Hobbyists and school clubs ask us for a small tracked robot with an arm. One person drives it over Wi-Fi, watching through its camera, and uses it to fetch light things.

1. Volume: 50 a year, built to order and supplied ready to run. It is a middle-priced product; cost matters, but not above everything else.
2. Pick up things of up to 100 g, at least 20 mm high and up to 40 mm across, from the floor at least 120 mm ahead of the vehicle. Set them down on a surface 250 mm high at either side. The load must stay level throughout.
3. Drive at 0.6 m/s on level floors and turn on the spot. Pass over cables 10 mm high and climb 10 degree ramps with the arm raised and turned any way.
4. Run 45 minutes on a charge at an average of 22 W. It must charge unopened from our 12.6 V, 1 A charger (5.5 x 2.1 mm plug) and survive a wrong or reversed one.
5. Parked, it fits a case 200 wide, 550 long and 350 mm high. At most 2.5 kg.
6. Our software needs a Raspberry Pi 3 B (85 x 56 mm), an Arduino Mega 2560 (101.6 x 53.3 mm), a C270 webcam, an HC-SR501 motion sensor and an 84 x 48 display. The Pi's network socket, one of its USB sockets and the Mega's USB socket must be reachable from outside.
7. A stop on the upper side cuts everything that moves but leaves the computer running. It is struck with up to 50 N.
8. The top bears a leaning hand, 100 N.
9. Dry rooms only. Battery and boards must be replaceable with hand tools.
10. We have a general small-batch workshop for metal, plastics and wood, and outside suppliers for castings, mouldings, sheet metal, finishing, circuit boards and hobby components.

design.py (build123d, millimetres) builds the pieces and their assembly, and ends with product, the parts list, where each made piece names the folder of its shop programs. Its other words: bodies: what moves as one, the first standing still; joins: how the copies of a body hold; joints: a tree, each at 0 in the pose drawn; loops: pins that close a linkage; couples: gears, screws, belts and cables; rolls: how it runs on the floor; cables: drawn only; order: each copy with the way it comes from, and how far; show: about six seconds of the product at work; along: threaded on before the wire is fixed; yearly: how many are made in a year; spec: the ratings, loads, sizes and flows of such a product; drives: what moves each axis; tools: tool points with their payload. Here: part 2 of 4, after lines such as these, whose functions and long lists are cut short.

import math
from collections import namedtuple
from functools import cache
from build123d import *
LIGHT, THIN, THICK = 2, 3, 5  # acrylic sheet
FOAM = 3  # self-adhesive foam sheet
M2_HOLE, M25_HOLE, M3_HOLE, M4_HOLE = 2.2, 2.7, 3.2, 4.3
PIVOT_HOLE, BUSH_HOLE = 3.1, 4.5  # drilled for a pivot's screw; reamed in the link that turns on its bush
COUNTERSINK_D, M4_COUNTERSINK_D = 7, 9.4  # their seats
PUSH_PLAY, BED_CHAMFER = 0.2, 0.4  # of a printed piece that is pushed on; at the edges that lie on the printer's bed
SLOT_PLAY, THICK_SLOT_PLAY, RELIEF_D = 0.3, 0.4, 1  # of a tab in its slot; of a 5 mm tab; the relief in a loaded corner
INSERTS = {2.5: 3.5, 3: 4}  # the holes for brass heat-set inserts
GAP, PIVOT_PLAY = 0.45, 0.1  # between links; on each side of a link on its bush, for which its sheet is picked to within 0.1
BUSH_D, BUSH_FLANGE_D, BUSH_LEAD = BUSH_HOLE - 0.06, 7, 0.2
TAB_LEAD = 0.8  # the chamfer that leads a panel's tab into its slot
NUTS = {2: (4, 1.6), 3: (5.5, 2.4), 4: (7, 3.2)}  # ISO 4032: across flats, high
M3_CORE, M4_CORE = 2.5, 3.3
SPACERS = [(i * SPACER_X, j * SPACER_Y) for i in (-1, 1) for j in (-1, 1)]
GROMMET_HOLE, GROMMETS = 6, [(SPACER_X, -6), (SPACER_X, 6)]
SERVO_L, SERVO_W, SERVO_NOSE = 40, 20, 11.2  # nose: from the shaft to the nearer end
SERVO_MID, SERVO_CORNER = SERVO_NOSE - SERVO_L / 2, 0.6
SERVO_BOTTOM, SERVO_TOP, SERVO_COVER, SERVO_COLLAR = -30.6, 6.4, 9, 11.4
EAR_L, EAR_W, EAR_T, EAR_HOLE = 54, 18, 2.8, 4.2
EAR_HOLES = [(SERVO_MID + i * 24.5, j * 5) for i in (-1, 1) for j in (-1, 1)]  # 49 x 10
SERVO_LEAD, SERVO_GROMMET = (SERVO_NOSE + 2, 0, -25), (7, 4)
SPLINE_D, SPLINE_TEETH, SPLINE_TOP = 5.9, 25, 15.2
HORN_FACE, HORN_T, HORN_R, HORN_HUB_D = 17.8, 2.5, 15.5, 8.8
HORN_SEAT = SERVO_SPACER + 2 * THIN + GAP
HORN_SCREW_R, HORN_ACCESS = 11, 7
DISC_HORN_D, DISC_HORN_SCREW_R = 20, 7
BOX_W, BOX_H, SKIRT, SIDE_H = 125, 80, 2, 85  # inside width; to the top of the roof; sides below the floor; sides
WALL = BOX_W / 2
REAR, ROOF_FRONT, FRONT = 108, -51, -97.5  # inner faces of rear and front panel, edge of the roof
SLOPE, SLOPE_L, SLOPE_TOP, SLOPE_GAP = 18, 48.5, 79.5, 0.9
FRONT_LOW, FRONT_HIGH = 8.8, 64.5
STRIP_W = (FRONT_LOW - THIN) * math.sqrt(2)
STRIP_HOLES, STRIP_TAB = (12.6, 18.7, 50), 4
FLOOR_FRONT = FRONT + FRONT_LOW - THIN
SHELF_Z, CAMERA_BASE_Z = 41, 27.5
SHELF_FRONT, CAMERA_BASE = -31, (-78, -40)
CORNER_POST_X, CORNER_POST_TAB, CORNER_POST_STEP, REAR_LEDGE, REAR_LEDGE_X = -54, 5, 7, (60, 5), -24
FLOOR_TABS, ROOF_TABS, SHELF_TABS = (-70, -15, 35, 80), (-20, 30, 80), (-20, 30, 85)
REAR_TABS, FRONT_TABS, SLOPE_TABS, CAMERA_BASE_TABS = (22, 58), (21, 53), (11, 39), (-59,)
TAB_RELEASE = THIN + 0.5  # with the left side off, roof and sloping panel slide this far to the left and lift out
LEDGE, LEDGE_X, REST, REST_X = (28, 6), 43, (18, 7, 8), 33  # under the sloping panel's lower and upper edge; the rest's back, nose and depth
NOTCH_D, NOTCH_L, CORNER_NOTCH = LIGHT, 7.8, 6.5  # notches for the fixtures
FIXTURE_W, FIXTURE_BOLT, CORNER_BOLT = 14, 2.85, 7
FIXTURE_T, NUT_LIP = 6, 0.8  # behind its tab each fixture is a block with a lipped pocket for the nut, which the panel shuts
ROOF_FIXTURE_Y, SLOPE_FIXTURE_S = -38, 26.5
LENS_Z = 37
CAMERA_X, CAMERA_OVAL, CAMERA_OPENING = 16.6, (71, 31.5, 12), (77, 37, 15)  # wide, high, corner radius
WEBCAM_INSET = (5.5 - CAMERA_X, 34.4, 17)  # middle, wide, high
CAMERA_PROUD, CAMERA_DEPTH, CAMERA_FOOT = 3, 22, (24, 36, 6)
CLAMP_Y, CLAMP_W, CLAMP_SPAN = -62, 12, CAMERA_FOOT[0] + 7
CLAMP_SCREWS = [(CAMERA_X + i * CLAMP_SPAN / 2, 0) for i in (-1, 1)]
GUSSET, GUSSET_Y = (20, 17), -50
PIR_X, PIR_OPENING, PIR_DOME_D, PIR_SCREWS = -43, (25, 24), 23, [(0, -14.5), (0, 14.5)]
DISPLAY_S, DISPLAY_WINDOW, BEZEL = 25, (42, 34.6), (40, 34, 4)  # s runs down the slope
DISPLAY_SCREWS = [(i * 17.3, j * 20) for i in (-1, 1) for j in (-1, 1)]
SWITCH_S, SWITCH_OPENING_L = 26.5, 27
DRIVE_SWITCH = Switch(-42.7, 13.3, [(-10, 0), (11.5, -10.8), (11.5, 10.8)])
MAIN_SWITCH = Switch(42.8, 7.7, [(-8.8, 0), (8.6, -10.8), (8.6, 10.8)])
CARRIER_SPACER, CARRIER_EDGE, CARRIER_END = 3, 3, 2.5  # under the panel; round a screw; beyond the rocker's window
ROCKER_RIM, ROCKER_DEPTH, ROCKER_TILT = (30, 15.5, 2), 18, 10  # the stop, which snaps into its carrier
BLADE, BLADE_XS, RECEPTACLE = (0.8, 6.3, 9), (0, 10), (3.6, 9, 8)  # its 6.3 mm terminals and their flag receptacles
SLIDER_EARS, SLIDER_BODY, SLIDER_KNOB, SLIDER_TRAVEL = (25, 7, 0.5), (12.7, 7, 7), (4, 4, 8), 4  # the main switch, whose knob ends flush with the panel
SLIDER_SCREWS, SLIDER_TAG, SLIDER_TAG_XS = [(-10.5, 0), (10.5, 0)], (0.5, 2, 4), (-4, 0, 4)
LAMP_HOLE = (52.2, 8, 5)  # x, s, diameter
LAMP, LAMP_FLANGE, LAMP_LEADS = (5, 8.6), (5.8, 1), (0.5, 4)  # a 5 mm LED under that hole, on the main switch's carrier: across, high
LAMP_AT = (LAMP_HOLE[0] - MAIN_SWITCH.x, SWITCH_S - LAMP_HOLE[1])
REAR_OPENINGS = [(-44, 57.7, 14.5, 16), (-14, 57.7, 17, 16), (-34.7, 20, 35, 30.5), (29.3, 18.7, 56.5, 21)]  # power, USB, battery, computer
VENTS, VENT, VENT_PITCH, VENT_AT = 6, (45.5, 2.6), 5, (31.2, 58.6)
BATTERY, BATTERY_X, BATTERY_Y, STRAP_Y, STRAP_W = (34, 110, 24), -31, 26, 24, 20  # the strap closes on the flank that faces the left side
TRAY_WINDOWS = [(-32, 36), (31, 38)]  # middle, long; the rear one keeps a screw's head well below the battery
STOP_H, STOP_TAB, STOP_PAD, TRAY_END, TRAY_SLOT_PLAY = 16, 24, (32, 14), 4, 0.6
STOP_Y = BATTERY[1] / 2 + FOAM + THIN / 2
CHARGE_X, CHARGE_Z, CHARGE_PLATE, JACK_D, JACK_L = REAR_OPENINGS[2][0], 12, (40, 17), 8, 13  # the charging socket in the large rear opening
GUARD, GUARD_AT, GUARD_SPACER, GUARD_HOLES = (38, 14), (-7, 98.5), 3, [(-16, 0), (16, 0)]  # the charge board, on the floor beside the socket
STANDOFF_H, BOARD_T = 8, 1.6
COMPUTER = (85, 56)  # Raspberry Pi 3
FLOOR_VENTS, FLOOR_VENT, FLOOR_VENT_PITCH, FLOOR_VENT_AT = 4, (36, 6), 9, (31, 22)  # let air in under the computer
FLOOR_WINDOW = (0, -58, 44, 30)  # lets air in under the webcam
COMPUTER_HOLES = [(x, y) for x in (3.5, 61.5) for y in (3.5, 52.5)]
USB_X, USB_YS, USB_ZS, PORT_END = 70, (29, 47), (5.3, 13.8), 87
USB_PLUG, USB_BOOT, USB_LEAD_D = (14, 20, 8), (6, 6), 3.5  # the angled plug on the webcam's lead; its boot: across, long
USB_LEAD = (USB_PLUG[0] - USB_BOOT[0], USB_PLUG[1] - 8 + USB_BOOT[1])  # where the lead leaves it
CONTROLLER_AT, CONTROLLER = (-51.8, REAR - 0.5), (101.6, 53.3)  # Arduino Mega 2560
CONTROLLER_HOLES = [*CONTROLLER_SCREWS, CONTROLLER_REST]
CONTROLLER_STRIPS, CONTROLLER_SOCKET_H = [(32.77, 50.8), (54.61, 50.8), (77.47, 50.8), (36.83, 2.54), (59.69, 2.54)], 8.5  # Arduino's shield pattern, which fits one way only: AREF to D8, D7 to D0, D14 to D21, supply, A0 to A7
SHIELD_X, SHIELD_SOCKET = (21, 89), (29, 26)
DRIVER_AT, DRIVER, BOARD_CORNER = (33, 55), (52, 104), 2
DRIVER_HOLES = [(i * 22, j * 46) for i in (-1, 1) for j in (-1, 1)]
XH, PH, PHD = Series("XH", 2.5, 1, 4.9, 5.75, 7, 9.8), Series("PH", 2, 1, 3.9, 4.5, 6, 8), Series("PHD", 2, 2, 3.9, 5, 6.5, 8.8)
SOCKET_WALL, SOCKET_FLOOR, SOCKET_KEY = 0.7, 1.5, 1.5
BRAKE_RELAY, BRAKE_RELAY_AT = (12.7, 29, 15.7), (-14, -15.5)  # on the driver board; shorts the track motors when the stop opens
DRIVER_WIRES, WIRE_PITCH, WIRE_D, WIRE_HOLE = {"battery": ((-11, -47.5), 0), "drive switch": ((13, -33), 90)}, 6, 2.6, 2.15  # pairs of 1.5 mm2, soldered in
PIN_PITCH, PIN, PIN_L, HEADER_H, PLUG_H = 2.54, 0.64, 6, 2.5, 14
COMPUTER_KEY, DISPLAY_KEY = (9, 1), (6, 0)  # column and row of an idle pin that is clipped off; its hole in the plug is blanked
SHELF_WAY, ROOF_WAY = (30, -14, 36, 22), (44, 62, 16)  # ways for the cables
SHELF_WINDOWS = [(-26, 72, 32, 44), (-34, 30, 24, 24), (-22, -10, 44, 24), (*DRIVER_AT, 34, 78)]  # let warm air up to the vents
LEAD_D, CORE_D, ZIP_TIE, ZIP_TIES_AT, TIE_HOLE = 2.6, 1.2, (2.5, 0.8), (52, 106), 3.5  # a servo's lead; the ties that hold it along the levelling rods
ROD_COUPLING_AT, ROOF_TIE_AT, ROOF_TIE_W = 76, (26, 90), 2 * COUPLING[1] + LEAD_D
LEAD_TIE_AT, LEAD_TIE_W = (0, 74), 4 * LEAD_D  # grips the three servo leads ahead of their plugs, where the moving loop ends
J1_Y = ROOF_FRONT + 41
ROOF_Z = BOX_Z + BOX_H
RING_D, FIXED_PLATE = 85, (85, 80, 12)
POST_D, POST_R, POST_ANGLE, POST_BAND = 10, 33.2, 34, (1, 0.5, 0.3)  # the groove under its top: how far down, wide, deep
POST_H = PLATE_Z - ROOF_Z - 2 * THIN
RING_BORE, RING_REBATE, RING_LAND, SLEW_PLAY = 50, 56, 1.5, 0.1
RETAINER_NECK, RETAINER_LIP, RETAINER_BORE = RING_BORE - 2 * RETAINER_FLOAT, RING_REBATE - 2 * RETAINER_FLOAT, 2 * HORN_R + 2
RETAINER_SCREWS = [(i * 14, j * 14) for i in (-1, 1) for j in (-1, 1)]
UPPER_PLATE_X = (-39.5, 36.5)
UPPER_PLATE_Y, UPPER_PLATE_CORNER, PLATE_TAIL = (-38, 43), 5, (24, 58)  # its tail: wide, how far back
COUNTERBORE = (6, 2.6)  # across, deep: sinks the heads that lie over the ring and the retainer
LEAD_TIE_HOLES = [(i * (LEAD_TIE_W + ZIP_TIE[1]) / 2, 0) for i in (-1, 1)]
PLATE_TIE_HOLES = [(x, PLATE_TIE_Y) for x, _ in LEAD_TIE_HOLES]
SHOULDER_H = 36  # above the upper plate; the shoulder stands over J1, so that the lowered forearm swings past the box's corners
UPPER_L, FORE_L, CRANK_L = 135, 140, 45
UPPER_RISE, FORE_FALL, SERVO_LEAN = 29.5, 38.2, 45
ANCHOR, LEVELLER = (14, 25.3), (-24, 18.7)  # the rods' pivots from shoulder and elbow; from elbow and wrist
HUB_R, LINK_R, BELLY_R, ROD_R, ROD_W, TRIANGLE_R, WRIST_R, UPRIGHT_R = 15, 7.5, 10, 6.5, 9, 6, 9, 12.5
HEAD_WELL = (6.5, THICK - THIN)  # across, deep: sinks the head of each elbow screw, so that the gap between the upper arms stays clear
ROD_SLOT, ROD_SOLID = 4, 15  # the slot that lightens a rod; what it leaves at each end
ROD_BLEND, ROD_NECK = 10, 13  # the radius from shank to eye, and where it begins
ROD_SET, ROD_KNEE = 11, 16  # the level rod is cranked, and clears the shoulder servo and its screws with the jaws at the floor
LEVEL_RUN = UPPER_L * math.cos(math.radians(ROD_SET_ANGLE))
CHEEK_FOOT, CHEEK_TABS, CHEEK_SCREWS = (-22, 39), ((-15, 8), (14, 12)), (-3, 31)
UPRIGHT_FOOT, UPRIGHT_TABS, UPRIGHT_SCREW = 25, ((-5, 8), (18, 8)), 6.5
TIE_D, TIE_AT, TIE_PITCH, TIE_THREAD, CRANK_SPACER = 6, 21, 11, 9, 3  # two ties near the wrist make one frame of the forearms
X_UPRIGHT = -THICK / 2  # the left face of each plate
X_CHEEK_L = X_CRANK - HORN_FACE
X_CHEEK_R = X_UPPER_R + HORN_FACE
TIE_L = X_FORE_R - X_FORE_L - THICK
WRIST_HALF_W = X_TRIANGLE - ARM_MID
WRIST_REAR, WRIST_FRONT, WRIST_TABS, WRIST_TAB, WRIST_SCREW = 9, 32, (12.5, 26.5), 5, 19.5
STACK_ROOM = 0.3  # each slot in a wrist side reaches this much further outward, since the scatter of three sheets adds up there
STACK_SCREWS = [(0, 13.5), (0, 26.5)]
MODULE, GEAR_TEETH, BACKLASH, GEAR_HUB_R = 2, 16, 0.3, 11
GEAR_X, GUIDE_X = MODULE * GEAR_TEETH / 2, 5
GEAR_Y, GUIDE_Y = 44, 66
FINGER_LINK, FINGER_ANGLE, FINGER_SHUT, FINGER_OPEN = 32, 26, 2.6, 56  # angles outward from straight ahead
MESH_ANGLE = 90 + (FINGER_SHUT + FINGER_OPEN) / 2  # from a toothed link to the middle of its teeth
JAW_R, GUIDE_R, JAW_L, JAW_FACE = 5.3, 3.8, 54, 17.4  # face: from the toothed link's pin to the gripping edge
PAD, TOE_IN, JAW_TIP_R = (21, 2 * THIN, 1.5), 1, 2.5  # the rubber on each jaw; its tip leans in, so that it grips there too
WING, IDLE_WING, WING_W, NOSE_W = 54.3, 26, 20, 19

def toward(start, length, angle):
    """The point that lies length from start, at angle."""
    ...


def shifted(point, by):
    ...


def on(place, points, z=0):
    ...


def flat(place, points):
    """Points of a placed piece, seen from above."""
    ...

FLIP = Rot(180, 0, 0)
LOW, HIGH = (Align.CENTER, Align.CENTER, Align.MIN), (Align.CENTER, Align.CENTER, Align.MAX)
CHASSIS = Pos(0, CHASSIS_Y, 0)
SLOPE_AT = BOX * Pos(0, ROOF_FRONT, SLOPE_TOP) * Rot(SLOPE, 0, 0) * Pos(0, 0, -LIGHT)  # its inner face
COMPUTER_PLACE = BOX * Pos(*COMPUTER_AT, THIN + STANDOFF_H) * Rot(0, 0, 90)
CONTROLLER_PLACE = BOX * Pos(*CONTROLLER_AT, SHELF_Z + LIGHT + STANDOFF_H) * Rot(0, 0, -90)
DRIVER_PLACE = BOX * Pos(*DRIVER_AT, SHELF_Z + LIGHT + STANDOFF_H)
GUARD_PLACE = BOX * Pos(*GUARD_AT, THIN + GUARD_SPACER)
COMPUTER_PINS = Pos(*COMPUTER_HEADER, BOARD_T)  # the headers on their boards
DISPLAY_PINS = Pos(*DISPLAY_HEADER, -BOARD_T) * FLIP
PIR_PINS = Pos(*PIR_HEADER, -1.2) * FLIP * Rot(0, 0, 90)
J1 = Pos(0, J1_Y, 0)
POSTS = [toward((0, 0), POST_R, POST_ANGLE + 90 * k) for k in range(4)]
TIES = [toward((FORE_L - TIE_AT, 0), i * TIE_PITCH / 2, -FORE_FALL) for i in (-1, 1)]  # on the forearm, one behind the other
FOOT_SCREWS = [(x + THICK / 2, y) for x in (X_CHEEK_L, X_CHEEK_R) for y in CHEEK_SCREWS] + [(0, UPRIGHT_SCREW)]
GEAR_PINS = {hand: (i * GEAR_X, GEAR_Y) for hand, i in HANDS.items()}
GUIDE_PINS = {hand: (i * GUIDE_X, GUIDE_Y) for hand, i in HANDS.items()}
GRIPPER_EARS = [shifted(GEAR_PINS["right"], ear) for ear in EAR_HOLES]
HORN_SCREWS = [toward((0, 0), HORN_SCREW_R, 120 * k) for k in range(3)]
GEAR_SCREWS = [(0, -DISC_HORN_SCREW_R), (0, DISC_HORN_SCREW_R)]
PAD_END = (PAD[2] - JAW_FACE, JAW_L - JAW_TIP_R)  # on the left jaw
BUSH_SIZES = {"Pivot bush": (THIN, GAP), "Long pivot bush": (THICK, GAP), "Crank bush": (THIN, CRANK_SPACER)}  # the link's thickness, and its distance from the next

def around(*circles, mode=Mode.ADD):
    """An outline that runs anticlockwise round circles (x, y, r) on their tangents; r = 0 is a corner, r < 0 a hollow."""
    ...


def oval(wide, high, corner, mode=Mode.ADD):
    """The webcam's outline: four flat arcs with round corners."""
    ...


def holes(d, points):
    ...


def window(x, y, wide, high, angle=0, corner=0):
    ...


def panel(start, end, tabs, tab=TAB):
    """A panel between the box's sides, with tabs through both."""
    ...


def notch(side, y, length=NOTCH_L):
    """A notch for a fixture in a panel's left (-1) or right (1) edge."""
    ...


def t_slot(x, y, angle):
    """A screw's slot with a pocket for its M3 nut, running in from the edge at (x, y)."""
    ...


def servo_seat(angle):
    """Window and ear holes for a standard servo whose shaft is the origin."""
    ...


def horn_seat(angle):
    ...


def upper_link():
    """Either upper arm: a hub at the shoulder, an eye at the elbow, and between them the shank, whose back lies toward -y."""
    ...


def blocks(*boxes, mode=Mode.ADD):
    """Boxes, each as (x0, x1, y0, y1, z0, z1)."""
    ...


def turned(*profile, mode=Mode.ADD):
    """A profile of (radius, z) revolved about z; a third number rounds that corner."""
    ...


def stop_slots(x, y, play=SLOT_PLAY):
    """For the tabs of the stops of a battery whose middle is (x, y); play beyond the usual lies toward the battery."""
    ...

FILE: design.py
def make_floor():
    with BuildPart() as floor:
        with BuildSketch():
            panel(FLOOR_FRONT, REAR, FLOOR_TABS)
            notch(-1, REAR, 2 * (CORNER_NOTCH - THIN))
            holes(M3_HOLE, flat(CHASSIS, SPACERS))
            holes(GROMMET_HOLE, flat(CHASSIS, GROMMETS))
            window(CORNER_POST_X + THIN / 2, (CAMERA_BASE[1] + SHELF_FRONT - SLOT_PLAY) / 2, THIN + SLOT_PLAY, CORNER_POST_TAB + SLOT_PLAY)
            holes(INSERTS[2.5], flat(COMPUTER_PLACE, COMPUTER_HOLES))
            window(BATTERY_X, STRAP_Y, BATTERY[0] + 4, STRAP_W + 2, corner=1.5)  # the strap passes under the tray
            stop_slots(BATTERY_X, BATTERY_Y)
            holes(M2_HOLE, flat(GUARD_PLACE, GUARD_HOLES))
            window(*FLOOR_WINDOW, corner=6)
            with Locations(FLOOR_VENT_AT):
                with GridLocations(0, FLOOR_VENT_PITCH, 1, FLOOR_VENTS):
                    SlotOverall(*FLOOR_VENT, mode=Mode.SUBTRACT)
        extrude(amount=THIN)
    return floor.part


def make_roof():
    with BuildPart() as roof:
        with BuildSketch():
            panel(ROOF_FRONT, REAR - SLOT_PLAY, ROOF_TABS)
            notch(-1, ROOF_FIXTURE_Y)
            window(-WALL, REAR, 2 * (NOTCH_D + TAB_RELEASE + SLOT_PLAY), 2 * (CORNER_NOTCH - THIN + SLOT_PLAY))  # slides past the rear panel's fixture
            window(0, J1_Y + SERVO_MID, SERVO_W + 1, EAR_L + 2, corner=1)
            holes(M3_HOLE, flat(J1, POSTS))
            holes(ROOF_WAY[2], [ROOF_WAY[:2]])
            holes(TIE_HOLE, [shifted(ROOF_TIE_AT, (0, i * (ROOF_TIE_W + ZIP_TIE[1]) / 2)) for i in (-1, 1)])
            holes(TIE_HOLE, flat(Pos(*LEAD_TIE_AT), LEAD_TIE_HOLES))
        extrude(amount=THIN)
    return roof.part


def make_rear_panel():
    with BuildPart() as rear:
        with BuildSketch():
            panel(0, BOX_H, REAR_TABS)
            for side in (-1, 1):
                for z in (0, BOX_H):
                    notch(side, z, 2 * CORNER_NOTCH)
            for opening in REAR_OPENINGS:
                window(*opening, corner=0.5)
            with Locations(VENT_AT):
                with GridLocations(0, VENT_PITCH, 1, VENTS):
                    SlotOverall(*VENT, mode=Mode.SUBTRACT)
        extrude(amount=THIN)
    return rear.part


def make_front_panel():
    with BuildPart() as front:
        with BuildSketch():
            panel(FRONT_LOW, FRONT_HIGH, FRONT_TABS)
            notch(-1, LENS_Z)
            with Locations((CAMERA_X, LENS_Z)):
                oval(*CAMERA_OPENING, mode=Mode.SUBTRACT)
            window(PIR_X, LENS_Z, *PIR_OPENING)
            holes(M2_HOLE, flat(Pos(PIR_X, LENS_Z), PIR_SCREWS))
        extrude(amount=THIN)
    return front.part


def make_sloping_panel():
    with BuildPart() as slope:
        with BuildSketch():
            panel(-SLOPE_L, -SLOPE_GAP, [-s for s in SLOPE_TABS])
            for side in (-1, 1):
                notch(side, -SLOPE_FIXTURE_S)
            window(0, -DISPLAY_S, *DISPLAY_WINDOW)
            holes(M2_HOLE, flat(Pos(0, -DISPLAY_S), DISPLAY_SCREWS))
            for switch in DRIVE_SWITCH, MAIN_SWITCH:
                window(switch.x, -SWITCH_S, switch.opening, SWITCH_OPENING_L)
                holes(M2_HOLE, flat(Pos(switch.x, -SWITCH_S), switch.screws))
            holes(LAMP_HOLE[2], [(LAMP_HOLE[0], -LAMP_HOLE[1])])
        extrude(amount=LIGHT)
    return slope.part


def make_slope_ledge():
    with BuildPart() as ledge:
        with BuildSketch():
            Rectangle(*LEDGE, align=(Align.CENTER, Align.MAX))
        extrude(amount=THIN)
    return ledge.part


def make_slope_rest():
    """Hangs under the roof's front edge, which is its origin; its nose bears the sloping panel when a switch is struck."""
    (back, nose, depth), corner = REST, SLOPE_AT.position
    knee = (corner.Y - ROOF_FRONT - (corner.Z - ROOF_Z + THIN) / math.tan(math.radians(SLOPE)), 0)
    tip = toward(knee, nose, 180 + SLOPE)
    with BuildPart() as rest:
        with BuildSketch():
            Polygon((back, 0), knee, tip, shifted(tip, (0, -THIN)), (0, -depth), (back, -THIN), align=None)
        extrude(amount=THIN)
    return rest.part


def make_rear_ledge():
    with BuildPart() as ledge:
        with BuildSketch():
            Rectangle(*REAR_LEDGE, align=(Align.CENTER, Align.MAX))
        extrude(amount=THIN)
    return ledge.part


def make_corner_post():
    """As (y, height). It stands behind the camera base, with the shelf on its step and the roof on its head."""
    front, back, top = CAMERA_BASE[1], SHELF_FRONT - SLOT_PLAY, BOX_H - THIN
    with BuildPart() as post:
        with BuildSketch():
            Polygon((front, THIN), (back, THIN), (back, SHELF_Z - CORNER_POST_STEP - 2), (back + CORNER_POST_STEP, SHELF_Z - 2), (back + CORNER_POST_STEP, SHELF_Z), (back, SHELF_Z), (back, top), (front, top), align=None)
            with Locations(((front + back) / 2, THIN)):
                Rectangle(CORNER_POST_TAB, 2 * THIN)
        extrude(amount=THIN)
    return post.part


def make_charge_plate():
    with BuildPart() as plate:
        with BuildSketch():
            with Locations((0, THIN - CHARGE_Z)):
                Rectangle(*CHARGE_PLATE, align=(Align.CENTER, Align.MIN))
            holes(JACK_D + 0.2, [(0, 0)])
        extrude(amount=LIGHT)
    return plate.part


def make_name_strip():
    with BuildPart() as strip:
        with BuildSketch():
            panel(-STRIP_W / 2, STRIP_W / 2, [0], STRIP_TAB)
            holes(M3_HOLE, [(i * x, 0) for x in STRIP_HOLES for i in (-1, 1)])
        extrude(amount=THIN)
    return strip.part


def make_shelf():
    with BuildPart() as shelf:
        with BuildSketch():
            panel(SHELF_FRONT, REAR - SLOT_PLAY, SHELF_TABS)
            holes(M3_HOLE, flat(CONTROLLER_PLACE, CONTROLLER_HOLES) + flat(DRIVER_PLACE, DRIVER_HOLES))
            for opening in SHELF_WAY, *SHELF_WINDOWS:
                window(*opening, corner=5)
        extrude(amount=LIGHT)
    return shelf.part


def make_camera_base():
    with BuildPart() as base:
        with BuildSketch():
            panel(*CAMERA_BASE, CAMERA_BASE_TABS)
            holes(M3_HOLE, flat(Pos(0, CLAMP_Y), CLAMP_SCREWS))
            window(GUSSET[0] / 2 - WALL, GUSSET_Y - LIGHT / 2, NOTCH_L + SLOT_PLAY, LIGHT + SLOT_PLAY)
        extrude(amount=LIGHT)
    return base.part


def make_camera_gusset():
    with BuildPart() as gusset:
        with BuildSketch():
            Polygon((0, 0), (0, -GUSSET[1]), (2, -GUSSET[1]), (GUSSET[0], -1), (GUSSET[0], 0), align=None)
            with Locations((GUSSET[0] / 2, 0)):
                Rectangle(NOTCH_L, 2 * LIGHT)
        extrude(amount=LIGHT)
    return gusset.part


def make_camera_clamp():
    with BuildPart() as clamp:
        with BuildSketch():
            SlotCenterPoint((CAMERA_X, 0), CLAMP_SCREWS[0], CLAMP_W)
            holes(M3_HOLE, CLAMP_SCREWS)
        extrude(amount=THIN)
    return clamp.part


def make_clamp_pad():
    with BuildPart() as pad:
        with BuildSketch():
            RectangleRounded(CAMERA_FOOT[0] - 2, CLAMP_W, 1)
        extrude(amount=FOAM)
    return pad.part


def make_battery_tray():
    with BuildPart() as tray:
        with BuildSketch():
            RectangleRounded(BATTERY[0], 2 * (STOP_Y + TRAY_END) + THIN, 3)
            stop_slots(0, 0, TRAY_SLOT_PLAY)
            for y, long in TRAY_WINDOWS:
                window(0, y, BATTERY[0] - 12, long, corner=3)
        extrude(amount=THICK)
    return tray.part


def make_battery_stop():
    """It stands on the tray, which is its origin; its tab reaches through tray and floor."""
    with BuildPart() as stop:
        with BuildSketch() as outline:
            Rectangle(BATTERY[0], STOP_H, align=(Align.CENTER, Align.MIN))
            Rectangle(STOP_TAB, THICK + THIN, align=(Align.CENTER, Align.MAX))
            chamfer(outline.vertices().group_by(Axis.Y)[0], TAB_LEAD)
            fillet(outline.vertices().group_by(Axis.Y)[-1], 2)
        extrude(amount=THIN)
    return stop.part


def make_battery_pad():
    with BuildPart() as pad:
        with BuildSketch():
            RectangleRounded(*STOP_PAD, 1)
        extrude(amount=FOAM)
    return pad.part


def nut_pocket(x, y):
    """Behind a fixture's tab, for an M3 nut that slides in from -y. Its lip closes in at 45 degrees and keeps the nut from being pushed out."""
    across, high = NUTS[3][0] + SLOT_PLAY, NUTS[3][1] + SLOT_PLAY
    with BuildSketch(Plane.XY.offset(LIGHT), mode=Mode.PRIVATE) as pocket:
        with Locations((x, y)):
            RegularPolygon(across / 2, 6, major_radius=False)
            Rectangle(across / math.cos(math.radians(30)), across, align=(Align.CENTER, Align.MAX))
    extrude(pocket.sketch, amount=high, mode=Mode.SUBTRACT)
    lip = extrude(pocket.sketch.moved(Pos(0, 0, high)), amount=NUT_LIP, taper=45, mode=Mode.PRIVATE)
    add(lip, mode=Mode.SUBTRACT)
    extrude(lip.faces().sort_by(Axis.Z)[-1], amount=FIXTURE_T, dir=(0, 0, 1), mode=Mode.SUBTRACT)
    with Locations((x, y)):
        Cylinder(M3_HOLE / 2, LIGHT, align=LOW, mode=Mode.SUBTRACT)


def make_single_fixture():
    with BuildPart() as fixture:
        with BuildSketch():
            around((-FIXTURE_W / 2, 0, 0), (FIXTURE_W / 2, 0, 0), (FIXTURE_W / 2 - 4, 4.5, 4), (4 - FIXTURE_W / 2, 4.5, 4))
        extrude(amount=FIXTURE_T)
        Box(NOTCH_L - SLOT_PLAY, 2 * THIN, LIGHT, align=LOW)
        nut_pocket(0, FIXTURE_BOLT)
    return fixture.part


def make_double_fixture():
    corner = CORNER_NOTCH - SLOT_PLAY / 2
    with BuildPart() as fixture:
        with BuildSketch():
            around((THIN, THIN, 0), (FIXTURE_W, THIN, 0), (FIXTURE_W - 6, FIXTURE_W - 6, 6), (THIN, FIXTURE_W, 0))
        extrude(amount=FIXTURE_T)
        Box(corner, corner, LIGHT, align=Align.MIN)
        nut_pocket(CORNER_BOLT, THIN + FIXTURE_BOLT)
    return fixture.part


def make_drive_switch_carrier():
    (left, _), _, (right, y) = DRIVE_SWITCH.screws
    r, end, side = CARRIER_EDGE, SWITCH_OPENING_L / 2 + CARRIER_END - CARRIER_EDGE, DRIVE_SWITCH.opening / 2
    with BuildPart() as carrier:
        with BuildSketch():
            around((left, end, r), (left, -end, r), (side, -end, r), (right, -y, r), (right, y, r), (side, end, r))
            window(0, 0, DRIVE_SWITCH.opening, SWITCH_OPENING_L)
            holes(M2_HOLE, DRIVE_SWITCH.screws)
        extrude(amount=THIN)
    return carrier.part


def make_main_switch_carrier():
    (left, _), _, (right, y) = MAIN_SWITCH.screws
    r = CARRIER_EDGE
    with BuildPart() as carrier:
        with BuildSketch():
            around((left, y, r), (left, -y, r), (right, -y, r), (*LAMP_AT, LAMP[0] / 2 + CARRIER_END))
            window(0, 0, SLIDER_KNOB[1] + 1, SLIDER_KNOB[0] + SLIDER_TRAVEL + 1)
            holes(M2_HOLE, MAIN_SWITCH.screws + flat(Rot(0, 0, 90), SLIDER_SCREWS))
            holes(LAMP[0] + PUSH_PLAY, [LAMP_AT])
        extrude(amount=THIN)
    return carrier.part


def make_driver_board():
    with BuildPart() as board:
        with BuildSketch():
            RectangleRounded(*DRIVER, BOARD_CORNER)
            holes(M3_HOLE, DRIVER_HOLES)
            holes(WIRE_HOLE, [toward(at, i * WIRE_PITCH / 2, angle) for at, angle in DRIVER_WIRES.values() for i in (-1, 1)])
        extrude(amount=BOARD_T)
    return board.part


def make_charge_board():
    with BuildPart() as board:
        with BuildSketch():
            RectangleRounded(*GUARD, BOARD_CORNER)
            holes(M2_HOLE, GUARD_HOLES)
        extrude(amount=BOARD_T)
    return board.part


def make_shield_board():
    with BuildPart() as board:
        with BuildSketch():
            with Locations((SHIELD_X[0], 0)):
                RectangleRounded(SHIELD_X[1] - SHIELD_X[0], CONTROLLER[1], BOARD_CORNER, align=Align.MIN)
        extrude(amount=BOARD_T)
    return board.part


# ---- Turntable


def make_fixed_plate():
    with BuildPart() as plate:
        with BuildSketch():
            RectangleRounded(*FIXED_PLATE)
            servo_seat(90)
            holes(M3_HOLE, POSTS)
        extrude(amount=THIN)
    return plate.part


def make_turntable_post():
    r, (down, wide, deep) = POST_D / 2, POST_BAND
    with BuildPart() as post:
        turned((1.5, 0), (r, 0), (r, POST_H), (1.5, POST_H))  # M3 right through
        turned((r, POST_H - down - wide), (r, POST_H - down), (r - deep, POST_H - down), (r - deep, POST_H - down - wide), mode=Mode.SUBTRACT)
    return post.part


def make_slewing_ring():
    with BuildPart() as ring:
        turned((RING_REBATE / 2, 0), (RING_D / 2, 0), (RING_D / 2, THIN), (RING_BORE / 2, THIN), (RING_BORE / 2, THIN - RING_LAND), (RING_REBATE / 2, THIN - RING_LAND))
        with Locations(*on(Pos(), POSTS, THIN)):
            CounterSinkHole(M3_HOLE / 2, COUNTERSINK_D / 2, counter_sink_angle=90)
    return ring.part


def make_retainer():
    lip = THIN - RING_LAND - SLEW_PLAY
    with BuildPart() as retainer:
        turned((RETAINER_BORE / 2, 0), (RETAINER_LIP / 2, 0), (RETAINER_LIP / 2, lip), (RETAINER_NECK / 2, lip), (RETAINER_NECK / 2, THIN), (RETAINER_BORE / 2, THIN))
        with Locations(*[p * FLIP for p in on(Pos(), RETAINER_SCREWS)]):
            CounterSinkHole(M3_HOLE / 2, COUNTERSINK_D / 2, counter_sink_angle=90)
    return retainer.part


def make_upper_plate():
    (left, right), (front, back), (wide, tail), r = UPPER_PLATE_X, UPPER_PLATE_Y, PLATE_TAIL, UPPER_PLATE_CORNER
    with BuildPart() as plate:
        with BuildSketch():
            around((left + r, front + r, r), (right - r, front + r, r), (right - r, back - r, r), (wide / 2 + r, back + r, -r), (wide / 2 - r, tail - r, r),
                   (r - wide / 2, tail - r, r), (-wide / 2 - r, back + r, -r), (left + r, back - r, r))
            holes(M2_HOLE, HORN_SCREWS)
            holes(INSERTS[3], RETAINER_SCREWS)
            for x, tabs in (X_CHEEK_L, CHEEK_TABS), (X_CHEEK_R, CHEEK_TABS), (X_UPRIGHT, UPRIGHT_TABS):
                for y, long in tabs:
                    window(x + THICK / 2, y, THICK + THICK_SLOT_PLAY, long + SLOT_PLAY)
            holes(TIE_HOLE, PLATE_TIE_HOLES)
        extrude(amount=THICK)
        with Locations(*[Pos(x, y, 0) * FLIP for x, y in FOOT_SCREWS]):
            CounterBoreHole(M3_HOLE / 2, COUNTERBORE[0] / 2, COUNTERBORE[1])
    return plate.part


def foot(tabs, screws):
    """Tabs and trapped nuts at the lower edge of a plate whose origin is the shoulder."""
    for y, long in tabs:
        with Locations((y, -SHOULDER_H)):
            Rectangle(long, 2 * (THICK - 0.5))  # ends above the slewing ring
    for y in screws:
        t_slot(y, -SHOULDER_H, 90)


def cheek(*lobe):
    around((CHEEK_FOOT[0], -SHOULDER_H, 0), (CHEEK_FOOT[1], -SHOULDER_H, 0), (CHEEK_FOOT[1] - 8, -16, 8), *lobe, (-3, 15.6, 10), (CHEEK_FOOT[0] + 10, 8, 10))
    foot(CHEEK_TABS, CHEEK_SCREWS)
    servo_seat(180 - SERVO_LEAN)


def make_left_cheek():
    with BuildPart() as plate:
        with BuildSketch():
            cheek()
        extrude(amount=THICK)
    return plate.part

def make_right_cheek():
    with BuildPart() as plate:
        with BuildSketch():
            cheek((*ANCHOR, 5))
            holes(PIVOT_HOLE, [ANCHOR])
        extrude(amount=THICK)
    return plate.part


def make_centre_upright():
    with BuildPart() as plate:
        with BuildSketch():
            around((-UPRIGHT_R, -SHOULDER_H, 0), (UPRIGHT_FOOT, -SHOULDER_H, 0), (UPRIGHT_FOOT - 10, -21, 10), (0, 0, UPRIGHT_R))
            foot(UPRIGHT_TABS, [UPRIGHT_SCREW])
            holes(PIVOT_HOLE, [(0, 0)])
        extrude(amount=THICK)
    return plate.part


# ---- Arm


def make_upper_arm():
    with BuildPart() as link:
        with BuildSketch():
            upper_link()
            horn_seat(0)
        extrude(amount=THICK)
        with Locations((UPPER_L, 0, 0)):
            Cylinder(HEAD_WELL[0] / 2, HEAD_WELL[1], align=LOW, mode=Mode.SUBTRACT)
    return link.part


def make_support_arm():
    with BuildPart() as link:
        with BuildSketch():
            upper_link()
            holes(BUSH_HOLE, [(0, 0)])
        extrude(amount=THICK)
        with Locations((UPPER_L, 0, THICK)):
            Cylinder(HEAD_WELL[0] / 2, HEAD_WELL[1], align=HIGH, mode=Mode.SUBTRACT)
    return link.part


def make_crank():
    with BuildPart() as link:
        with BuildSketch():
            around((0, 0, HUB_R), (24, -LINK_R - 12, -12), (CRANK_L, 0, LINK_R), (24, LINK_R + 12, -12))
            holes(PIVOT_HOLE, [(CRANK_L, 0)])
            horn_seat(60)
        extrude(amount=THICK)
    return link.part


def forearm(*tail):
    around(*tail, (30, 0, BELLY_R), (FORE_L, 0, LINK_R), (30, 0, BELLY_R))
    holes(PIVOT_HOLE, [(0, 0), (FORE_L, 0)])
    holes(M3_HOLE, TIES)


def make_right_forearm():
    with BuildPart() as link:
        with BuildSketch():
            forearm((0, 0, LINK_R))
        extrude(amount=THICK)
    return link.part


def make_left_forearm():
    with BuildPart() as link:
        with BuildSketch():
            forearm((-CRANK_L, 0, LINK_R))
            holes(PIVOT_HOLE, [(-CRANK_L, 0)])
        extrude(amount=THICK)
    return link.part


def make_forearm_tie():
    with BuildPart() as tie:
        Cylinder(TIE_D / 2, TIE_L, align=LOW)
        Cylinder(M3_CORE / 2, TIE_L, align=LOW, mode=Mode.SUBTRACT)
        with Locations((0, 0, 0), (0, 0, TIE_L - TIE_THREAD)):
            Cylinder(1.5, TIE_THREAD, align=LOW, mode=Mode.SUBTRACT)  # M3
    return tie.part


def rod_eye(x, way):
    """The circles of an eye at x, at the +x (1) or -x (-1) end of a shank."""
    neck, y = x - way * ROD_NECK, way * (ROD_W / 2 + ROD_BLEND)
    return (neck, -y, -ROD_BLEND), (x, 0, ROD_R), (neck, y, -ROD_BLEND)


def rod(length):
    around(*rod_eye(0, -1), *rod_eye(length, 1))
    holes(BUSH_HOLE, [(0, 0), (length, 0)])
    with Locations((length / 2, 0)):
        SlotOverall(length - 2 * ROD_SOLID, ROD_SLOT, mode=Mode.SUBTRACT)


def make_upper_rod():
    with BuildPart() as link:
        with BuildSketch():
            rod(UPPER_L)
        extrude(amount=THIN)
    return link.part


def make_level_rod():
    """Its shank lies along x, and the eye at the cheek is set off to +y."""
    with BuildPart() as link:
        with BuildSketch():
            around((0, ROD_SET, ROD_R), (ROD_KNEE, ROD_BLEND - ROD_W / 2, ROD_BLEND), *rod_eye(LEVEL_RUN, 1), (ROD_KNEE + ROD_W / 2, ROD_BLEND + ROD_W / 2, -ROD_BLEND))
            holes(BUSH_HOLE, [(0, ROD_SET), (LEVEL_RUN, 0)])
            with Locations(((ROD_KNEE + LEVEL_RUN) / 2, 0)):
                SlotOverall(LEVEL_RUN - ROD_KNEE - 2 * ROD_SOLID, ROD_SLOT, mode=Mode.SUBTRACT)
        extrude(amount=THIN)
    return link.part


def make_fore_rod():
    with BuildPart() as link:
        with BuildSketch():
            rod(FORE_L)
        extrude(amount=THIN)
    return link.part


def make_elbow_triangle():
    with BuildPart() as plate:
        with BuildSketch():
            around((0, 0, TRIANGLE_R), (*ANCHOR, TRIANGLE_R), (*LEVELLER, TRIANGLE_R))
            holes(BUSH_HOLE, [(0, 0)])
            holes(PIVOT_HOLE, [ANCHOR, LEVELLER])
        extrude(amount=THIN)
    return plate.part


@cache
def make_bush(kind):
    """The flange's outer face is the origin. The link lies on the journal, with play to the flange and to the screw's head or the nut."""
    link, distance = BUSH_SIZES[kind]
    bore, r, flange, top = PIVOT_HOLE / 2, BUSH_D / 2, distance - PIVOT_PLAY, distance + link + PIVOT_PLAY
    with BuildPart() as bush:
        turned((bore, 0), (BUSH_FLANGE_D / 2, 0), (BUSH_FLANGE_D / 2, flange), (r, flange), (r, top - BUSH_LEAD), (r - BUSH_LEAD, top), (bore, top))
    return bush.part


# ---- Wrist and gripper


def make_wrist_side():
    with BuildPart() as plate:
        with BuildSketch():
            around((0, 0, WRIST_R), (*LEVELLER, TRIANGLE_R), (3 - WRIST_FRONT, 5, 3), (3 - WRIST_FRONT, 3 - WRIST_R, 3))
            holes(BUSH_HOLE, [(0, 0)])
            holes(PIVOT_HOLE, [LEVELLER])
            holes(M3_HOLE, [(-WRIST_SCREW, 0)])
            for y in WRIST_TABS:
                for i in (-1, 1):
                    window(-y, i * (THIN + STACK_ROOM / 2), WRIST_TAB + SLOT_PLAY, THIN + SLOT_PLAY + STACK_ROOM)
        extrude(amount=THIN)
    return plate.part


def wrist_tongue(tabs):
    """The part of a stack plate between the wrist's sides."""
    with Locations((0, (WRIST_REAR + WRIST_FRONT) / 2)):
        Rectangle(2 * WRIST_HALF_W, WRIST_FRONT - WRIST_REAR)
    if tabs:
        with Locations(*[(0, y) for y in WRIST_TABS]):
            Rectangle(2 * (WRIST_HALF_W + THIN), WRIST_TAB)
    t_slot(WRIST_HALF_W, WRIST_SCREW, 180)
    t_slot(-WRIST_HALF_W, WRIST_SCREW, 0)
    holes(M3_HOLE, STACK_SCREWS)


def palm(right, left):
    """The part of a stack plate ahead of the wrist, from x = -right to left, with the nose for the guide links."""
    near, far, neck, nose = GEAR_Y - WING_W / 2, GEAR_Y + WING_W / 2, WRIST_HALF_W, NOSE_W / 2
    wing = [(3 - right, far - 3, 3), (3 - right, near + 3, 3), (-neck, near, 0)] if right > neck else []
    around((-neck, WRIST_FRONT, 0), (neck, WRIST_FRONT, 0), (neck, near, 0), (left - 8, GEAR_Y - 2, 8), (left - 8, GEAR_Y + 2, 8), (nose + 3, far + 3, -3),
           (nose - 4.5, GUIDE_Y, 4.5), (4.5 - nose, GUIDE_Y, 4.5), *([(-nose - 3, far + 3, -3)] if wing else [(-nose, far, 0)]), *wing)
    holes(PIVOT_HOLE, [GEAR_PINS["left"], *GUIDE_PINS.values()])


def make_wrist_top():
    with BuildPart() as plate:
        with BuildSketch():
            wrist_tongue(tabs=True)
        extrude(amount=THIN)
    return plate.part


def make_wrist_bottom():
    with BuildPart() as plate:
        with BuildSketch():
            wrist_tongue(tabs=True)
            palm(WRIST_HALF_W, IDLE_WING - 3)
            holes(DISC_HORN_D + 1.4, [GEAR_PINS["right"]])
            holes(6.5, GRIPPER_EARS[2:])  # clear the heads of two servo screws
        extrude(amount=THIN)
    return plate.part


def make_gripper_base():
    with BuildPart() as plate:
        with BuildSketch():
            wrist_tongue(tabs=False)
            palm(WING, IDLE_WING)
            holes(14, [GEAR_PINS["right"]])
            holes(M3_HOLE, GRIPPER_EARS)
        extrude(amount=THIN)
    return plate.part


def toothed_link(teeth, middle):
    """A link along x with a sector of involute teeth about the angle middle; each flank is one arc."""
    base, root, tip = GEAR_X * math.cos(math.radians(20)), GEAR_X - 1.25 * MODULE, GEAR_X + MODULE
    involute = lambda r: math.degrees(math.tan(a := math.acos(base / r)) - a)
    half = lambda r: math.degrees((math.pi * MODULE - BACKLASH) / 4 / GEAR_X) + involute(GEAR_X) - involute(r)
    step = 360 / GEAR_TEETH
    with BuildSketch(mode=Mode.PRIVATE) as tooth:
        with BuildLine():
            flanks = [[toward((0, 0), r, i * half(r)) for r in (base, GEAR_X + 0.3, tip)] for i in (-1, 1)]
            feet = [toward((0, 0), root - 1, i * half(base)) for i in (-1, 1)]
            for flank in flanks:
                ThreePointArc(*flank)
            Polyline(flanks[0][0], *feet, flanks[1][0])
            Line(flanks[0][2], flanks[1][2])
        make_face()
    around((0, 0, GEAR_HUB_R), (FINGER_LINK, 0, JAW_R))
    with BuildSketch(mode=Mode.PRIVATE) as rim:
        with BuildLine():
            arc = CenterArc((0, 0), root, middle - teeth * step / 2, teeth * step)
            Polyline(arc @ 1, (0, 0), arc @ 0)
        make_face()
    add(rim.sketch)
    with PolarLocations(0, teeth, middle - (teeth - 1) * step / 2, teeth * step):
        add(tooth.sketch)
    holes(BUSH_HOLE, [(FINGER_LINK, 0)])


def make_driving_link():
    with BuildPart() as link:
        with BuildSketch():
            toothed_link(5, -MESH_ANGLE)
            holes(6.5, [(0, 0)])
            holes(M3_HOLE, GEAR_SCREWS)
        extrude(amount=THIN)
    return link.part


def make_driven_link():
    with BuildPart() as link:
        with BuildSketch():
            toothed_link(4, MESH_ANGLE)
            holes(BUSH_HOLE, [(0, 0)])
        extrude(amount=THIN)
    return link.part


def make_guide_link():
    with BuildPart() as link:
        with BuildSketch():
            around((0, 0, GUIDE_R), (FINGER_LINK, 0, GUIDE_R))
            holes(BUSH_HOLE, [(0, 0), (FINGER_LINK, 0)])
        extrude(amount=THIN)
    return link.part


def make_jaw():
    """The left jaw about its pin in the toothed link; turned over, it is the right one."""
    guide = (GUIDE_X - GEAR_X, GUIDE_Y - GEAR_Y)
    with BuildPart() as jaw:
        with BuildSketch():
            around((0, 0, JAW_R), (guide[0] + 5, guide[1] + 10, JAW_R), (*toward(PAD_END, JAW_TIP_R, TOE_IN), JAW_TIP_R), (*toward(PAD_END, PAD[0], TOE_IN - 90), 0), (*guide, JAW_R))
            holes(PIVOT_HOLE, [(0, 0), guide])
        extrude(amount=THIN)
    return jaw.part


def make_jaw_pad():
    with BuildPart() as pad:
        with BuildSketch():
            RectangleRounded(*PAD[:2], 0.5)
        extrude(amount=PAD[2])
    return pad.part


# ---- Bought units


def make_servo_case():
    with BuildPart() as case:
        with Locations((SERVO_MID, 0, SERVO_BOTTOM)):
            Box(SERVO_L, SERVO_W, SERVO_TOP - SERVO_BOTTOM, align=LOW)
        chamfer(case.faces().sort_by(Axis.Z)[0].edges(), 2)
        fillet(case.edges().filter_by(Axis.Z), SERVO_CORNER)
        with BuildSketch():
            with Locations((SERVO_MID, 0)):
                RectangleRounded(EAR_L, EAR_W, 1.5)
            holes(EAR_HOLE, EAR_HOLES)
            for x, y in EAR_HOLES:
                window(x + math.copysign(2, x), y, 4, 2.4)
        extrude(amount=-EAR_T)
        with BuildSketch(Plane.XY.offset(SERVO_TOP)):  # cover over the gears
            around((0, 0, 9.8), (-21, 7.8, 2), (-21, -7.8, 2))
        extrude(amount=SERVO_COVER - SERVO_TOP)
        fillet(case.faces().sort_by(Axis.Z)[-1].edges(), 0.6)
        turned((0, SERVO_COVER), (6.7, SERVO_COVER), (6.7, SERVO_COLLAR - 1.3), (6, SERVO_COLLAR - 0.8), (6, SERVO_COLLAR - 0.3), (5.7, SERVO_COLLAR), (0, SERVO_COLLAR))
        with Locations((0, 0, 8)):
            Cylinder(SPLINE_D / 2 + 0.05, 4, align=LOW, mode=Mode.SUBTRACT)
        with BuildSketch(Plane.YZ.offset(SERVO_NOSE)):  # the lead's grommet
            with Locations(SERVO_LEAD[1:]):
                RectangleRounded(*SERVO_GROMMET, 1)
        extrude(amount=SERVO_LEAD[0] - SERVO_NOSE)
        with Locations((SERVO_MID, 0, SERVO_BOTTOM)):  # wells of the case screws
            with GridLocations(31, 11, 2, 2):
                Cylinder(1.8, 2, mode=Mode.SUBTRACT)
    return case.part


def spline(grow=0.0):
    Polygon(*[toward((0, 0), SPLINE_D / 2 + grow - 0.3 * (k % 2), k * 180 / SPLINE_TEETH) for k in range(2 * SPLINE_TEETH)], align=None)


def make_servo_output():
    with BuildPart() as output:
        with Locations((0, 0, 8)):
            Cylinder(SPLINE_D / 2, SERVO_COLLAR + 0.2 - 8, align=LOW)
        with BuildSketch(Plane.XY.offset(SERVO_COLLAR)):
            spline()
        extrude(amount=SPLINE_TOP - SERVO_COLLAR)
        with Locations((0, 0, SPLINE_TOP)):
            Cylinder(1.5, 6, align=HIGH, mode=Mode.SUBTRACT)  # M3
    return output.part


def horn_hub():
    turned((M3_HOLE / 2, SERVO_COLLAR + 0.4), (HORN_HUB_D / 2, SERVO_COLLAR + 0.4), (HORN_HUB_D / 2, HORN_SEAT), (M3_HOLE / 2, HORN_SEAT))
    with BuildSketch(Plane.XY.offset(SPLINE_TOP), mode=Mode.PRIVATE) as socket:
        spline(0.02)
    extrude(socket.sketch, amount=-4, mode=Mode.SUBTRACT)


def make_star_horn():
    with BuildPart() as horn:
        with BuildSketch(Plane.XY.offset(HORN_FACE)):
            Circle(7)
            with PolarLocations(0, 6):
                around((4, 0, 3.4), (HORN_R - 2.3, 0, 2.3))
            with PolarLocations(HORN_SCREW_R, 6):
                Circle(M2_HOLE / 2, mode=Mode.SUBTRACT)
            Circle(3.1, mode=Mode.SUBTRACT)
        extrude(amount=-HORN_T)
        horn_hub()
    return horn.part


def make_disc_horn():
    with BuildPart() as horn:
        with BuildSketch(Plane.XY.offset(HORN_SEAT)):
            Circle(DISC_HORN_D / 2)
            holes(M3_HOLE, [(0, 0)])
            with PolarLocations(DISC_HORN_SCREW_R, 4):
                Circle(1.5, mode=Mode.SUBTRACT)  # M3
        extrude(amount=-2)
        horn_hub()
    return horn.part


def make_webcam_shell():
    wide, long, high = CAMERA_FOOT
    low = CAMERA_BASE_Z + LIGHT - LENS_Z
    with BuildPart() as shell:
        with BuildSketch():
            oval(*CAMERA_OVAL)
        extrude(amount=-CAMERA_DEPTH)
        chamfer(shell.faces().sort_by(Axis.Z)[-1].edges(), 1.4)
        fillet(shell.faces().sort_by(Axis.Z)[0].edges(), 6)
        with BuildSketch():
            with Locations((WEBCAM_INSET[0], 0)):
                SlotOverall(*WEBCAM_INSET[1:])
        extrude(amount=-2, mode=Mode.SUBTRACT)
        blocks((-wide / 2, wide / 2, low, low + high, -CAMERA_DEPTH - long, -CAMERA_DEPTH))  # the clip, folded out as a foot
    return shell.part


def make_webcam_face():
    with BuildPart() as face:
        with BuildSketch(Plane.XY.offset(-2)):
            with Locations((WEBCAM_INSET[0], 0)):
                SlotOverall(*WEBCAM_INSET[1:])
            holes(8.3, [(-CAMERA_X, 0)])
            with Locations((15.5 - CAMERA_X, 0)):  # microphone
                with GridLocations(1.6, 1.6, 3, 3):
                    Circle(0.35, mode=Mode.SUBTRACT)
            window(-9.3 - CAMERA_X, 0, 1, 4)
        extrude(amount=1.5)
    return face.part


def make_webcam_lens():
    with BuildPart() as lens:
        turned((0, -2), (4.15, -2), (4.15, -0.5), (1.3, -1), (1.3, -1.6), (0, -1.4))
    return lens.part


def make_webcam_lamp():
    with BuildPart() as lamp:
        blocks((-9.8, -8.8, -2, 2, -2, -0.5))
    return lamp.part


def pins(ways, rows, z, mode=Mode.ADD, key=None, pitch=PIN_PITCH, long=PIN_L):
    """Square pins standing on z, or the contacts that grip them; key is the column and row of one that is left out."""
    side = PIN if mode == Mode.ADD else PIN - 0.04
    with Locations(*[((i - (ways - 1) / 2) * pitch, (j - (rows - 1) / 2) * pitch, z) for i in range(ways) for j in range(rows) if (i, j) != key]):
        Box(side, side, long, align=LOW, mode=mode)


def pin_header(place, ways, rows=1, key=None):
    with Locations(place):
        Box(ways * PIN_PITCH, rows * PIN_PITCH, HEADER_H, align=LOW)
        pins(ways, rows, HEADER_H, key=key)


def make_pin_strip():
    with BuildPart() as strip:
        pin_header(Pos(), 8)
    return strip.part


@cache
def make_socket(series, ways):
    """A shrouded header, with a slot in one wall for the plug's key."""
    long = (ways - 1) * series.pitch + series.ends
    with BuildPart() as socket:
        Box(long, series.wide, series.high, align=LOW)
        with Locations((0, 0, SOCKET_FLOOR)):
            Box(long - 2 * SOCKET_WALL, series.wide - 2 * SOCKET_WALL, series.high, align=LOW, mode=Mode.SUBTRACT)
            Box(SOCKET_KEY + 0.2, series.wide, series.high, align=(Align.CENTER, Align.MIN, Align.MIN), mode=Mode.SUBTRACT)
        pins(ways, series.rows, SOCKET_FLOOR, pitch=series.pitch, long=series.high - 3)
    return socket.part


@cache
def make_plug(series, ways):
    long = (ways - 1) * series.pitch + series.ends
    with BuildPart() as plug:
        with Locations((0, 0, SOCKET_FLOOR)):
            Box(long - 2 * SOCKET_WALL - 0.2, series.wide - 2 * SOCKET_WALL - 0.2, series.mated - SOCKET_FLOOR, align=LOW)
            Box(SOCKET_KEY, series.wide / 2, series.mated - SOCKET_FLOOR, align=(Align.CENTER, Align.MIN, Align.MIN))
        with Locations((0, 0, series.mated)):
            Box(long, series.wide, 0.8, align=HIGH)
        pins(ways, series.rows, SOCKET_FLOOR, Mode.SUBTRACT, pitch=series.pitch, long=series.high - 3)
    return plug.part


def make_brake_relay():
    with BuildPart() as relay:
        Box(*BRAKE_RELAY, align=LOW)
        fillet(relay.edges().filter_by(Axis.Z), 0.5)
    return relay.part


def make_pir_board():
    with BuildPart() as board:
        with BuildSketch():
            Rectangle(24, 33)
            holes(M2_HOLE, PIR_SCREWS)
        extrude(amount=-1.2)
        blocks((-12, -8, -7, 7, -7.5, -1.2), (-3, 2, -5, 5, -3, -1.2))  # trimmers, chip
        add(PIR_PINS * make_socket(XH, 3))
        with Locations(*[(x, y, -1.2) for x in (-7, 7) for y in (-12, 12)]):
            Cylinder(2, 7, align=HIGH)
    return board.part


def make_pir_dome():
    with BuildPart() as dome:
        with BuildSketch():
            RectangleRounded(PIR_DOME_D + 0.4, PIR_DOME_D + 0.4, 2)
        extrude(amount=3.5)
        with Locations((0, 0, 3.5)):
            Sphere(PIR_DOME_D / 2, arc_size1=0, align=LOW)
    return dome.part


def make_display_board():
    with BuildPart() as board:
        with BuildSketch():
            Rectangle(44, 45)
            holes(M2_HOLE, DISPLAY_SCREWS)
        extrude(amount=-BOARD_T)
        pin_header(DISPLAY_PINS, 8, key=DISPLAY_KEY)
    return board.part


def make_display_bezel():
    with BuildPart() as bezel:
        Box(*BEZEL, align=LOW)
        with BuildSketch(Plane.XY.offset(BEZEL[2])):
            with Locations((0, 2)):
                RectangleRounded(37.6, 25, 1.5)
        extrude(amount=-1.5, mode=Mode.SUBTRACT)
    return bezel.part


def make_display_glass():
    with BuildPart() as glass:
        with BuildSketch(Plane.XY.offset(BEZEL[2] - 1.5)):
            with Locations((0, 2)):
                RectangleRounded(37.6, 25, 1.5)
        extrude(amount=1.3)
    return glass.part


def make_drive_switch():
    long, wide = SWITCH_OPENING_L, DRIVE_SWITCH.opening
    with BuildPart() as housing:
        Box(*ROCKER_RIM, align=LOW)
        fillet(housing.edges().filter_by(Axis.Z), 1)
        Box(long - 0.3, wide - 0.3, ROCKER_DEPTH, align=HIGH)
        with BuildSketch(Plane.XZ):  # snap wedges
            Polygon((long / 2 - 0.2, -THIN), (long / 2 + 0.5, -THIN), (long / 2 - 0.2, -ROCKER_DEPTH * 0.65), align=None)
            mirror(about=Plane.YZ)
        extrude(amount=wide * 0.22, both=True)
        with Locations((0, 0, -4.5)):
            Box(long - 2.3, wide - 1.7, 10, align=LOW, mode=Mode.SUBTRACT)
        with Locations(Location((0, 0, ROCKER_RIM[2] / 2), (90, 0, 0))):
            Cylinder(0.65, wide - 0.8, mode=Mode.SUBTRACT)
        with Locations(*[(x, 0, -ROCKER_DEPTH) for x in BLADE_XS]):
            Box(*BLADE, align=HIGH)
    return housing.part


def make_drive_switch_rocker():
    r, top = SWITCH_OPENING_L / 2 - 1.3, ROCKER_RIM[2] / 2 + 0.3
    end = top + r * math.tan(math.radians(ROCKER_TILT))
    with BuildPart() as rocker:
        with BuildSketch(Plane.XZ):
            Circle(r)
            Polygon((0, top), (r, end), (r, -2), (-r, -2), (-r, end), align=None, mode=Mode.INTERSECT)
        extrude(amount=DRIVE_SWITCH.opening / 2 - 1, both=True)
        Cylinder(0.6, DRIVE_SWITCH.opening - 0.9, rotation=(90, 0, 0))
    return rocker.part


def make_receptacle():
    """A sleeved flag receptacle about the tip of its blade; the wire leaves along y."""
    with BuildPart() as receptacle:
        Box(*RECEPTACLE, align=LOW)
        Box(BLADE[0] - 0.04, BLADE[1], RECEPTACLE[2], align=LOW, mode=Mode.SUBTRACT)
        with Locations(Location((0, 0, -RECEPTACLE[0] / 2), (90, 0, 0))):
            Box(RECEPTACLE[0], RECEPTACLE[0], RECEPTACLE[1])
    return receptacle.part


def make_main_switch():
    with BuildPart() as frame:
        with BuildSketch():
            Rectangle(*SLIDER_EARS[:2])
            holes(M2_HOLE, SLIDER_SCREWS)
        extrude(amount=-SLIDER_EARS[2])
        Box(*SLIDER_BODY, align=HIGH)
        Box(SLIDER_KNOB[0] + SLIDER_TRAVEL, SLIDER_KNOB[1] + 0.1, 2, align=HIGH, mode=Mode.SUBTRACT)
        with Locations((0, 0, -1)):
            Box(SLIDER_KNOB[0] + SLIDER_TRAVEL + 4, SLIDER_KNOB[1] + 1.1, 2.1, align=HIGH, mode=Mode.SUBTRACT)
        with Locations(*[(x, 0, -SLIDER_BODY[2]) for x in SLIDER_TAG_XS]):
            Box(*SLIDER_TAG, align=HIGH)
    return frame.part


def make_main_switch_slider():
    with BuildPart() as slider:
        Box(*SLIDER_KNOB, align=LOW)
        chamfer(slider.faces().sort_by(Axis.Z)[-1].edges(), 0.4)
        Box(*SLIDER_KNOB[:2], 2, align=HIGH)
        with Locations((0, 0, -1.05)):
            Box(SLIDER_KNOB[0] + 4, SLIDER_KNOB[1] + 1, 2, align=HIGH)
    return slider.part


def make_lamp():
    r, (lead, long) = LAMP[0] / 2, LAMP_LEADS
    with BuildPart() as lamp:
        Cylinder(LAMP_FLANGE[0] / 2, LAMP_FLANGE[1], align=LOW)
        Cylinder(r, LAMP[1] - r, align=LOW)
        with Locations((0, 0, LAMP[1] - r)):
            Sphere(r, arc_size1=0, align=LOW)
        with GridLocations(PIN_PITCH, 0, 2, 1):
            Box(lead, lead, long, align=HIGH)
    return lamp.part


def make_charge_socket():
    with BuildPart() as jack:
        turned((0, -JACK_L), (3.25, -JACK_L), (3.25, -8), (JACK_D / 2, -8), (JACK_D / 2, 0), (5, 0), (5, 2), (2.85, 2), (2.85, -7), (1, -7), (1, 0.5), (0, 1))  # 5.5 x 2.1, M8 x 1
    return jack.part


def make_charge_nut():
    with BuildPart() as nut:
        with BuildSketch():
            RegularPolygon(6.5, 6, major_radius=False)
            holes(JACK_D, [(0, 0)])
        extrude(amount=4)
    return nut.part


def make_computer():
    t = BOARD_T
    with BuildPart() as board:
        with BuildSketch():
            RectangleRounded(*COMPUTER, 3, align=Align.MIN)
            holes(M25_HOLE, COMPUTER_HOLES)
        extrude(amount=t)
        pin_header(COMPUTER_PINS, 20, 2, COMPUTER_KEY)
        blocks((20, 34, 24, 38, t, t + 1.2), (52, 61, 30, 39, t, t + 1))  # processor, hub
        blocks((2, 6, 17, 39, t, t + 5.5), (43, 47, 0.5, 22.5, t, t + 5.5), (50, 57, 0, 12, t, t + 6), (0, 14, 22, 34, -1.4, 0))  # flat cable sockets, audio, card
    return board.part


def make_computer_sockets():
    t = BOARD_T
    with BuildPart() as sockets:
        blocks((65.7, PORT_END, 2.3, 18.2, t, t + 13.5), (6.8, 14.4, -0.5, 5, t, t + 2.8), (24.5, 39.5, -1, 10.5, t, t + 6))  # network, power, video
        blocks((75, PORT_END, 4.3, 16.2, t + 4, t + 11.5), (75, PORT_END, 7.2, 13.3, t + 2.3, t + 4), (75, PORT_END, 8.3, 12.2, t + 1, t + 2.3), mode=Mode.SUBTRACT)  # RJ45, stepped for its latch
        for y in USB_YS:
            blocks((USB_X, PORT_END, y - 6.7, y + 6.7, t, t + 15.6), (PORT_END - 0.5, PORT_END, y - 6, y + 6, t - 0.5, t + 16.1))  # shell, its flared lips
            for z in USB_ZS:
                blocks((PORT_END - 9, PORT_END, y - 6.1, y + 6.1, z - 2.3, z + 2.3), mode=Mode.SUBTRACT)
                blocks((PORT_END - 9, PORT_END - 0.5, y - 5.5, y + 5.5, z, z + 1.8))  # tongue
        for y in 4.5, 16:  # the network socket's lamps
            blocks((PORT_END - 0.5, PORT_END, y - 1.6, y + 1.6, t + 0.6, t + 3.2), mode=Mode.SUBTRACT)
    return sockets.part


def make_controller():
    t, (long, wide) = BOARD_T, CONTROLLER
    with BuildPart() as board:
        with BuildSketch():
            Polygon((0, 0), (99, 0), (99, 1.3), (long, 3.8), (long, 38.1), (99, 40.6), (99, 52), (97.7, wide), (0, wide), align=None)
            holes(M3_HOLE, CONTROLLER_HOLES)
        extrude(amount=t)
        top = t + CONTROLLER_SOCKET_H
        blocks((17.5, 87.6, 49.5, 52.1, t, top), (26.7, 92.7, 1.3, 3.8, t, top), (92.7, 97.8, 6.3, 52.1, t, top))  # pin sockets
        with Locations(*CONTROLLER_STRIPS):
            pins(8, 1, top - PIN_L, Mode.SUBTRACT)
        blocks((45, 59, 21, 35, t, t + 1.2), (-1.9, 11, 3.1, 12.1, t, t + 11))  # processor, power socket
        with Locations(Location((-1.9, 7.6, t + 6.3), (0, 90, 0))):
            Cylinder(3.2, 9, align=LOW, mode=Mode.SUBTRACT)
            Cylinder(1, 9, align=LOW)
        with Locations((18.5, 9, t), (25.5, 9, t)):
            Cylinder(3.15, 5.5, align=LOW)
    return board.part


def make_controller_socket():
    with BuildPart() as socket:
        blocks((-6.3, 10, 32.1, 44.1, BOARD_T, BOARD_T + 11))
        with BuildSketch(Plane.YZ.offset(-6.3)):  # USB type B
            with Locations((38.1, BOARD_T + 5.3)):
                Polygon((-4.3, -4), (4.3, -4), (4.3, 2.3), (2.6, 4), (-2.6, 4), (-4.3, 2.3), align=None)
                Rectangle(5.5, 3.1, mode=Mode.SUBTRACT)
        extrude(amount=8.5, mode=Mode.SUBTRACT)
    return socket.part


def make_usb_plug():
    with BuildPart() as plug:
        with Locations((0, USB_LEAD[1] - USB_BOOT[1])):
            Box(*USB_PLUG, align=(Align.MIN, Align.MAX, Align.CENTER))
        fillet(plug.edges().filter_by(Axis.X), 2)
        with Locations(Location((*USB_LEAD, 0), (90, 0, 0))):
            Cylinder(USB_BOOT[0] / 2, USB_BOOT[1], align=LOW)
        blocks((-12, 0, -6, 6, -2.25, 2.25))  # USB type A
        blocks((-12, -3.3, -5.5, 5.5, 0.02, 1.78), mode=Mode.SUBTRACT)
    return plug.part
